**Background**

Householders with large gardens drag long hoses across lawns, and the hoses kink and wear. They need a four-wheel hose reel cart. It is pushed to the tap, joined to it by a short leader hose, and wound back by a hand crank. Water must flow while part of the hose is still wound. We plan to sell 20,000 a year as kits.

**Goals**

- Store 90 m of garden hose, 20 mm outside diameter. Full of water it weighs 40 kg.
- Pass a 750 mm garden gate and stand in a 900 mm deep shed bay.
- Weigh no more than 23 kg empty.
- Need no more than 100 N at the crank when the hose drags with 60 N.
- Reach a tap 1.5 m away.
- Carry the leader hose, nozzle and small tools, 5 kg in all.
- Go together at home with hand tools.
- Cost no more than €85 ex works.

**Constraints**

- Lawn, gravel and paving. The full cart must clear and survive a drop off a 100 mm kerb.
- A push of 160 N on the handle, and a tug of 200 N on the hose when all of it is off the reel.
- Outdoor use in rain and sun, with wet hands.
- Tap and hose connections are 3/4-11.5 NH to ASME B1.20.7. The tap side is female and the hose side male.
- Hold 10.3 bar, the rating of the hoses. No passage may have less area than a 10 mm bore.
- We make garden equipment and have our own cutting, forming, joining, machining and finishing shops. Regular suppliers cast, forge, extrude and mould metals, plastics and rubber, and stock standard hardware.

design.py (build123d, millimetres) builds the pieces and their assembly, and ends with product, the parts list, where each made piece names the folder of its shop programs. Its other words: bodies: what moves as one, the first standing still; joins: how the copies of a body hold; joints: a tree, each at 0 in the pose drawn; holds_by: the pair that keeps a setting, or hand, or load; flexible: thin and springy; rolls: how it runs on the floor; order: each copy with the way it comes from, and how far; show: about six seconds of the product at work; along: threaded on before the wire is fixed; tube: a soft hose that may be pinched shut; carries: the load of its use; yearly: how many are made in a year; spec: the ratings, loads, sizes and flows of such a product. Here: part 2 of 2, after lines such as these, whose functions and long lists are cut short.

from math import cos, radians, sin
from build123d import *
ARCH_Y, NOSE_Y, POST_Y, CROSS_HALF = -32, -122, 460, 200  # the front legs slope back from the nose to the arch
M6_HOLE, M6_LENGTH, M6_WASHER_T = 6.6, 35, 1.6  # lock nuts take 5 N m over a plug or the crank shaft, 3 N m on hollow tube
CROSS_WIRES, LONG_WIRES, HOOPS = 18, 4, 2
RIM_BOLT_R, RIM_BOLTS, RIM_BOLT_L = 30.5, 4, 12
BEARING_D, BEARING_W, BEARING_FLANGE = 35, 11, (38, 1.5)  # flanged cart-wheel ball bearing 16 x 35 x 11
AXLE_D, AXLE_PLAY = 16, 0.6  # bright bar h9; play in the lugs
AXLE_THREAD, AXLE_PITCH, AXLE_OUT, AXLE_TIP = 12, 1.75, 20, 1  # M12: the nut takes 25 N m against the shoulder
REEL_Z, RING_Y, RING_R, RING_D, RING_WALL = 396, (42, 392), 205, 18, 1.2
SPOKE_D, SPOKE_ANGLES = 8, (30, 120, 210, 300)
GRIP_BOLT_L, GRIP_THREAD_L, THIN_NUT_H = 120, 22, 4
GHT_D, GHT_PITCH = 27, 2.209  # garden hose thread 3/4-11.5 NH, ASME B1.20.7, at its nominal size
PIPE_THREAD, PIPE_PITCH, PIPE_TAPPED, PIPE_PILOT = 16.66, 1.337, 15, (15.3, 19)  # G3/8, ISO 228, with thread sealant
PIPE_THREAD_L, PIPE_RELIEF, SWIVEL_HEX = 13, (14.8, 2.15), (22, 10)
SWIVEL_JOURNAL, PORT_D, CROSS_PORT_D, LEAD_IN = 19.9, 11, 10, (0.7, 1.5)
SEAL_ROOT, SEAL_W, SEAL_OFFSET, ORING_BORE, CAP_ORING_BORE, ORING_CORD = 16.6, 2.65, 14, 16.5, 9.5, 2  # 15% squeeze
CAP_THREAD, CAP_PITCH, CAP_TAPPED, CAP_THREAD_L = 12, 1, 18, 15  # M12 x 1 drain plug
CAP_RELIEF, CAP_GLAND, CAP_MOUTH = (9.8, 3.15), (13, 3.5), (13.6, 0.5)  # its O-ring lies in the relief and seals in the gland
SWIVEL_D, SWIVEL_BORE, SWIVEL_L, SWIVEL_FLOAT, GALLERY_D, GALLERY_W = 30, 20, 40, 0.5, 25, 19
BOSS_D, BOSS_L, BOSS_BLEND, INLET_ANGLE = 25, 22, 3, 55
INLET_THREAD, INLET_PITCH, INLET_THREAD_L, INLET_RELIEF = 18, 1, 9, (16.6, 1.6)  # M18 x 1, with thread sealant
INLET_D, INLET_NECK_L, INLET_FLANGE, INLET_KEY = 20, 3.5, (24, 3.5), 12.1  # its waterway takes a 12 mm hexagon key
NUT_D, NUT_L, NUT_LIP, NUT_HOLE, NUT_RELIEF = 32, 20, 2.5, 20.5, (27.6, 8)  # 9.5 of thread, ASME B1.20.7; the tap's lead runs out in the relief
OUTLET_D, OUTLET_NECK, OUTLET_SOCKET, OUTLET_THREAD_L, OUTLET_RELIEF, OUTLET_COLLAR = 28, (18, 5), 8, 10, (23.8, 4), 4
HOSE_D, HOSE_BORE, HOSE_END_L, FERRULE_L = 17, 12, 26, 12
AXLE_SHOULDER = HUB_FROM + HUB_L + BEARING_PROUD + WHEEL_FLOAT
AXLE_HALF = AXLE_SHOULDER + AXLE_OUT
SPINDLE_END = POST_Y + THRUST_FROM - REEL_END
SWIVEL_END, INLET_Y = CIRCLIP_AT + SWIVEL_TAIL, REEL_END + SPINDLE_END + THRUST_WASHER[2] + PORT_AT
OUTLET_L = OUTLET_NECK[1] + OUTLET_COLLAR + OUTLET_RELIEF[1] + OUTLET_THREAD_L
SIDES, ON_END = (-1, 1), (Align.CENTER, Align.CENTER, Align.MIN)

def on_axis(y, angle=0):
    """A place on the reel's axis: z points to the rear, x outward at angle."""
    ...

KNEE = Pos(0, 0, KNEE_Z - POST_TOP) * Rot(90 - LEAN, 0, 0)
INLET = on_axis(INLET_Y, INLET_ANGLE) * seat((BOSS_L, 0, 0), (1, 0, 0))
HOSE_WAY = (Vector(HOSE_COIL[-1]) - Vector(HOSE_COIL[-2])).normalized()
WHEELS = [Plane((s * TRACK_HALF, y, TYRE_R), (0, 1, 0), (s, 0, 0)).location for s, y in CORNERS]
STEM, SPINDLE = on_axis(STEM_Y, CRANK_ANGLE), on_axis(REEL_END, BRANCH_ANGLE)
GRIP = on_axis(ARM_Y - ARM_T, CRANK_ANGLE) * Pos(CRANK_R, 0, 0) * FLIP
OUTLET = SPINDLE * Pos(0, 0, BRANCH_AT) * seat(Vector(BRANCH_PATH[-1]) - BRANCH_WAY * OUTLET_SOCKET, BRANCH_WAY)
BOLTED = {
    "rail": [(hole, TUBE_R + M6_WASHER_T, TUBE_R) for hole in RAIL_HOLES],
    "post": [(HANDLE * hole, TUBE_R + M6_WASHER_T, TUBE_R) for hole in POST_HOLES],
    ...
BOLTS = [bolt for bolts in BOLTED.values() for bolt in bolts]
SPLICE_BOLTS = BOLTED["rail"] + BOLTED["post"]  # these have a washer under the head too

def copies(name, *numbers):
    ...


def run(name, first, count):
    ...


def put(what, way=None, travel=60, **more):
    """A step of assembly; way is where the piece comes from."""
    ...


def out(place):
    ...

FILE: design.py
def numbers(joint):
    return [n + 1 for n, bolt in enumerate(BOLTS) if any(bolt is b for b in BOLTED[joint])]

def bolt_up(joint):
    """Bolt, washers and lock nut in each hole of a joint."""
    stack = (("Head washer", 1, 14), ("Bolt", 1, 40), ("Washer", -1, 14), ("Lock nut", -1, 12))
    return [put(f"{name}-{n}", out(BOLTS[n - 1][0]) * side, travel)
            for n in numbers(joint) for name, side, travel in (stack if n <= len(SPLICE_BOLTS) else stack[1:])]


def wheel_copies(n):
    return [*(f"{name}-{n}" for name in ("Tyre", "Inner tube", "Inner rim", "Outer rim", "Wheel hub")),
            *run("Bearing outer ring", 2 * n - 1, 2), *run("Rim bolt", 4 * n - 3, 4), *run("Rim nut", 4 * n - 3, 4)]


def wheel_steps(n):
    way = out(WHEELS[n - 1])
    return [{"group": f"wheel {n}", "steps": [
        put(f"Inner rim-{n}"), put(f"Wheel hub-{n}", -way),
        *[put([f"Bearing outer ring-{k}", f"Bearing inner ring-{k}"], way * side, 20) for k, side in ((2 * n - 1, -1), (2 * n, 1))],
        put([f"Tyre-{n}", f"Inner tube-{n}"], way, 80), put(f"Outer rim-{n}", way),
        put(run("Rim bolt", 4 * n - 3, 4), -way), put(run("Rim nut", 4 * n - 3, 4), way)]},
        put(f"Axle spacer-{n}", way, 110), put(f"@wheel {n}", way, 110), put(f"Axle washer-{n}", way, 40), put(f"Axle nut-{n}", way, 40)]


def made(name, material, finish, **more):
    return {name: {"folder": name.lower().replace(" ", "_"), "material": material, "finish": finish, **more}}


def thread(male, d, pitch, start, end):
    return {"male": male, "d": d, "pitch": pitch, "from": [0, 0, start], "to": [0, 0, end]}


UP, DOWN, LEFT, RIGHT, FRONT, REAR = (0, 0, 1), (0, 0, -1), (-1, 0, 0), (1, 0, 0), (0, -1, 0), (0, 1, 0)
STEEL, STRONG, SHEET, STAINLESS = "mild steel S235", "structural steel S355", "steel DC01", "stainless steel 304"
TOUGH, BAR = "structural steel S500MC", "steel C45"
BRASS, GREY = "brass C360", "#48494c paint"
TYRE = "pneumatic tyre 10 x 3 for a 4 in rim, with inner tube, 2 bar"
BEARING = f"flanged cart-wheel ball bearing {AXLE_D} x {BEARING_D} x {BEARING_W}, sealed, unground"
HOSE = "EPDM leader hose 1/2 in x 6 ft with crimped 3/4-11.5 NH ends, 10.3 bar"
CROSS_WIRE, LONG_WIRE, HOOP = run("Cross wire", 1, CROSS_WIRES), run("Long wire", 1, LONG_WIRES), run("Basket hoop", 1, HOOPS)

product = {
    "name": "Four-wheel hose reel cart",
    "yearly": 20000,

    "pieces": {name: piece for pieces in [
        *[made(name, TOUGH, GREY) for name in ("Front frame", "Rear rail", "Cross tube", "Frame plug")],
        *[made(name, STEEL, GREY) for name in ("Axle lug", "Handle", "Basket rim",
                                               "Basket hoop", "Cross wire", "Long wire", "Stem", "Drum", "Front plate", "Flange ring",
                                               "Crank shaft", "Pipe saddle")],
        made("Rear plate", STEEL, GREY, folder="front_plate"),
        *[made(name, STRONG, GREY) for name in ("Spoke", "Crank arm")],
        *[made(name, SHEET, GREY) for name in ("Panel", "Basket tab", "Front strap")],
        made("Rear bracket", SHEET, GREY, folder="front_strap"),
        made("Axle", BAR, "zinc steel", threads=[thread(True, AXLE_THREAD, AXLE_PITCH, s * AXLE_SHOULDER, s * AXLE_HALF) for s in SIDES]),
        *[made(name, STEEL, "zinc steel") for name in ("Axle spacer", "Wheel hub", "Grip sleeve")],
        *[made(name, SHEET, "zinc steel") for name in ("Inner rim", "Outer rim")],
        made("Spindle", STAINLESS, GREY, threads=[thread(False, PIPE_THREAD, PIPE_PITCH, SPINDLE_END, SPINDLE_END - PIPE_TAPPED)]),
        made("Branch pipe", STAINLESS, GREY),
        made("Outlet", BRASS, "brass"),
        made("Swivel stem", BRASS, "brass", threads=[thread(True, PIPE_THREAD, PIPE_PITCH, -PIPE_RELIEF[1], -PIPE_THREAD_L),
                                                     thread(False, CAP_THREAD, CAP_PITCH, SWIVEL_END - CAP_GLAND[1], SWIVEL_END - CAP_TAPPED)]),
        made("Swivel body", "brass CW617N", "brass",
             threads=[{"male": False, "d": INLET_THREAD, "pitch": INLET_PITCH, "from": [BOSS_L, 0, 0], "to": [GALLERY_D / 2, 0, 0]}]),
        made("Inlet stem", BRASS, "brass", threads=[thread(True, INLET_THREAD, INLET_PITCH, -INLET_RELIEF[1], -INLET_THREAD_L)]),
        made("Inlet nut", BRASS, "brass", threads=[thread(False, GHT_D, GHT_PITCH, NUT_L, NUT_LIP + NUT_RELIEF[1])]),
        made("Drain plug", BRASS, "black paint", threads=[thread(True, CAP_THREAD, CAP_PITCH, -CAP_RELIEF[1], -CAP_THREAD_L)]),
        made("Bush", "acetal (POM)", "black plastic"),
        made("Grip", "rubber EPDM", "black rubber"),
        made("Foam sleeve", "foam", "black rubber"),
        {"Tyre": {"bought": TYRE, "material": "rubber NR", "finish": "black rubber"},
         "Inner tube": {"bought": TYRE, "material": "rubber", "finish": "black rubber", "grams": 150},
         **{f"Bearing {name} ring": {"bought": BEARING, "material": "case-hardening steel 16MnCr5", "finish": "zinc steel"} for name in ("inner", "outer")},
         "Rim bolt": {"bought": f"ISO4017 M6x{RIM_BOLT_L}"}, "Rim nut": {"bought": "ISO7040 M6"},
         "Axle washer": {"bought": "ISO7089 M12"}, "Axle nut": {"bought": "ISO7040 M12"},
         "Bolt": {"bought": f"ISO7380 M6x{M6_LENGTH}", "finish": "zinc steel"},
         "Head washer": {"bought": "ISO7089 M6"}, "Washer": {"bought": "ISO7089 M6"}, "Lock nut": {"bought": "ISO7040 M6"},
         "Grip bolt": {"bought": f"hexagon bolt ISO 4014 M8 x {GRIP_BOLT_L}, class 8.8", "material": "bolt steel 23MnB4", "finish": "zinc steel",
                       "threads": [thread(True, 8, 1.25, GRIP_THREAD_L - GRIP_BOLT_L, -GRIP_BOLT_L)]},
         "Grip thin nut": {"bought": "ISO4035 M8"}, "Grip lock nut": {"bought": "ISO7040 M8"},
         "Thrust washer": {"bought": "ISO7089 M16", "material": STAINLESS, "finish": "stainless steel"},
         "Circlip": {"bought": "circlip DIN 471 20 x 1.2", "material": "stainless spring steel 301", "finish": "stainless steel", "flexible": True},
         "Plug O-ring": {"bought": f"ORING {CAP_ORING_BORE}x{ORING_CORD}", "material": "rubber NBR"},
         "O-ring": {"bought": f"ORING {ORING_BORE}x{ORING_CORD}", "material": "rubber NBR"},
         "Hose washer": {"bought": "garden hose washer 25 x 16 x 3", "material": "rubber EPDM", "finish": "black rubber"},
         "Hose male end": {"bought": HOSE, "material": "brass C260", "finish": "brass", "threads": [thread(True, GHT_D, GHT_PITCH, 12.5, 0)]},
         "Leader hose": {"bought": HOSE, "material": "rubber EPDM", "finish": "black rubber", "tube": HOSE_D},
         "Hose female end": {"bought": HOSE, "material": "PA6", "finish": "black plastic"}},
    ] for name, piece in pieces.items()},
    "bodies": {
        "frame": ["Front frame-1"],
        "reel": [*(f"{name}-1" for name in ("Stem", "Drum", "Front plate", "Rear plate", "Crank shaft", "Crank arm", "Grip bolt", "Grip thin nut",
                                            "Grip lock nut", "Spindle", "Branch pipe", "Pipe saddle", "Outlet", "Swivel stem", "Circlip",
                                            "Drain plug", "Plug O-ring", "Thrust washer")),
                 *run("Spoke", 1, 8), *run("Flange ring", 1, 2), *run("O-ring", 1, 2),
                 *(f"{name}-{n}" for name in ("Bolt", "Washer", "Lock nut") for n in numbers("crank"))],
        "grip": ["Grip-1", "Grip sleeve-1"],
        **{f"wheel {n}": wheel_copies(n) for n in range(1, 5)},
    },
    "joins": [
        # MIG welds of the frame, wheels, reel and crank; the frame plugs are plug welded
        # Flange rings, basket rim and hoops are each butt welded to themselves, which is left off this list
        *[["Cross tube-1", f"Rear rail-{n}", "weld"] for n in (1, 2)],
        *[[f"Frame plug-{n + k}", f"Rear rail-{n}", "weld"] for n in (1, 2) for k in (0, 2)],
        *[[f"Axle lug-{n}", "Front frame-1", "weld"] for n in (1, 2)],
        *[[f"Axle lug-{n + 2}", f"Rear rail-{n}", "weld"] for n in (1, 2)],
        *[[f"Wheel hub-{n}", f"Inner rim-{n}", "weld"] for n in range(1, 5)],
        *[[plate, piece, "weld"] for plate in ("Front plate-1", "Rear plate-1") for piece in ("Stem-1", "Drum-1")],
        *[[spoke, piece, "weld"] for first, pieces in ((1, ("Front plate-1", "Flange ring-1")), (5, ("Rear plate-1", "Flange ring-2")))
          for spoke in run("Spoke", first, 4) for piece in pieces],
        ["Pipe saddle-1", "Rear plate-1", "weld"], ["Crank arm-1", "Crank shaft-1", "weld"],
        # Resistance welds of the basket
        *[[wire, other, "weld"] for wire in CROSS_WIRE + LONG_WIRE for other in HOOP + ["Basket rim-1"]],
        *[[wire, other, "weld"] for wire in LONG_WIRE for other in CROSS_WIRE],
        *[[tab, wire, "weld"] for tab, wires in (("Basket tab-1", CROSS_WIRE[:2]), ("Basket tab-2", CROSS_WIRE[-2:])) for wire in wires],
        # TIG welds: the branch pipe all round in the spindle; then, with 309 filler, the spindle to the stem, and the pipe to its saddle
        ["Branch pipe-1", "Spindle-1", "weld"], ["Spindle-1", "Stem-1", "weld"], ["Branch pipe-1", "Pipe saddle-1", "weld"],
        # Silver brazing by torch
        ["Outlet-1", "Branch pipe-1", "solder"],
        *[[f"Bearing outer ring-{n}", f"Wheel hub-{(n + 1) // 2}", "press"] for n in range(1, 9)],
        ["Foam sleeve-1", "Handle-1", "press"], ["Grip-1", "Grip sleeve-1", "press"], ["Circlip-1", "Swivel stem-1", "snap"],
        ["Hose male end-1", "Leader hose-1", "crimp"], ["Hose female end-1", "Leader hose-1", "crimp"],
    ],
    "joints": [
        # The reel has no brake or ratchet: it runs free, against the drag of bushes and seals; the leader hose keeps the swivel body from turning
        {"name": "crank", "type": "hinge", "on": "frame", "moves": "reel", "at": [0, ARCH_Y, REEL_Z], "axis": REAR, "holds_by": "hand"},
        {"name": "grip", "type": "hinge", "on": "reel", "moves": "grip", "at": GRIP.position, "axis": REAR},
        *[{"name": f"wheel {n + 1}", "type": "hinge", "on": "frame", "moves": f"wheel {n + 1}", "at": place.position, "axis": RIGHT}
          for n, place in enumerate(WHEELS)],
    ],
    "rolls": {"along": FRONT, "wheels": [[f"wheel {n}", f"Tyre-{n}"] for n in range(1, 5)]},
    "order": [
        put("Cross tube-1"), put("Rear rail-1", LEFT), put("Rear rail-2", RIGHT),
        put(copies("Frame plug", 1, 2), FRONT), put(copies("Frame plug", 3, 4), UP), put(copies("Axle lug", 3, 4), DOWN),
        {"group": "front frame", "steps": [put("Front frame-1"), put(copies("Axle lug", 1, 2), DOWN)]},
        put("@front frame", FRONT, 80), *bolt_up("rail"),
        put(run("Axle", 1, 2), RIGHT, 640), *[step for n in range(1, 5) for step in wheel_steps(n)],
        {"group": "reel", "steps": [
            put("Stem-1"), put("Rear plate-1", REAR), put("Drum-1", FRONT, 420), put("Front plate-1", FRONT, 80),
            *[put(f"Spoke-{n + 1}", Plane(on_axis(0, angle)).x_dir) for n, angle in enumerate(2 * SPOKE_ANGLES)],
            put("Flange ring-1", FRONT, 100), put("Flange ring-2", REAR), put("Pipe saddle-1", REAR, 20),
            {"group": "coupling", "steps": [put("Spindle-1"), put("Branch pipe-1", Plane(SPINDLE).x_dir, 20), put("Outlet-1", out(OUTLET), 20)]},
            put("@coupling", REAR, 80), put("Bush-2", REAR, 40),
            {"group": "crank", "steps": [
                put("Crank shaft-1"), put("Crank arm-1", FRONT, 20),
                {"group": "grip", "steps": [put("Grip sleeve-1"), put("Grip-1", FRONT, 110), put("Grip bolt-1", FRONT, 130),
                                            put("Grip thin nut-1", REAR, 20)]},
                put("@grip", FRONT, 30), put("Grip lock nut-1", REAR, 20), put("Bush-1", REAR, 100)]},
            put("@crank", FRONT, 80), *bolt_up("crank")]},
        put("@reel", UP, 500), put(["Front strap-1", "Rear bracket-1"], UP), *bolt_up("strap"), *bolt_up("bracket"),
        {"group": "swivel", "steps": [
            {"group": "inlet", "steps": [put("Inlet nut-1"), put("Inlet stem-1", out(INLET), 30)]},
            {"group": "body", "steps": [put("Swivel body-1"), put("@inlet", out(INLET), 20)]},
            {"group": "plug", "steps": [put("Drain plug-1"), put("Plug O-ring-1", FRONT, 25)]},
            put("Swivel stem-1"), put(run("O-ring", 1, 2), REAR, 60), put("@body", REAR, 60), put("Circlip-1", REAR, 20), put("@plug", REAR, 25),
            put("Thrust washer-1", FRONT, 20)]},
        put("@swivel", REAR, 20),
        {"group": "handle", "steps": [put("Handle-1"), put("Foam sleeve-1", along="Handle-1"), put("Panel-1", out(KNEE), 30), *bolt_up("panel")]},
        put("@handle", UP, 80), *bolt_up("post"),
        {"group": "basket", "steps": [put(LONG_WIRE[0]), put(CROSS_WIRE, UP, 120), put(LONG_WIRE[1:], DOWN, 120), put(HOOP, UP, 120),
                                      put("Basket rim-1", UP, 20), put(run("Basket tab", 1, 2), FRONT, 20)]},
        put("@basket", REAR), *bolt_up("basket"),
        put("Hose washer-1", out(INLET), 20),
        # The leader hose comes with both ends crimped on and is screwed in and coiled in one go
        put("Hose male end-1", out(INLET), 20),
        put("Leader hose-1", in_place="wound"), put("Hose female end-1", path=[HOSE_WAY * (FERRULE_L + 1), (0, 0, 150)]),
    ],
    "show": [{"move": {"roll": 400}, "seconds": 2}, {"move": {"crank": 1080, "grip": -1080}, "seconds": 4, "steady": True}],
    "carries": [{"on": ["Drum-1"], "newtons": 400}, {"on": LONG_WIRE, "newtons": 50}],
    "spec": {
        "grams": 21300,
        "loads": [{"on": "Handle-1", "newtons": 160, "way": FRONT}, {"joint": "crank", "newton_metres": 19}, {"in": "Spindle-1", "bar": 10.3},
                  {"on": "Outlet-1", "newtons": 200, "way": RIGHT}],  # the hose's pull on the first turn
        "flows": [{"of": "water", "bar": 5.2, "in": (INLET * Pos(0, 0, INLET_NECK_L)).position,
                   "out": (OUTLET * Pos(0, 0, OUTLET_L - OUTLET_THREAD_L)).position, "bore": PORT_D}],
    },
}
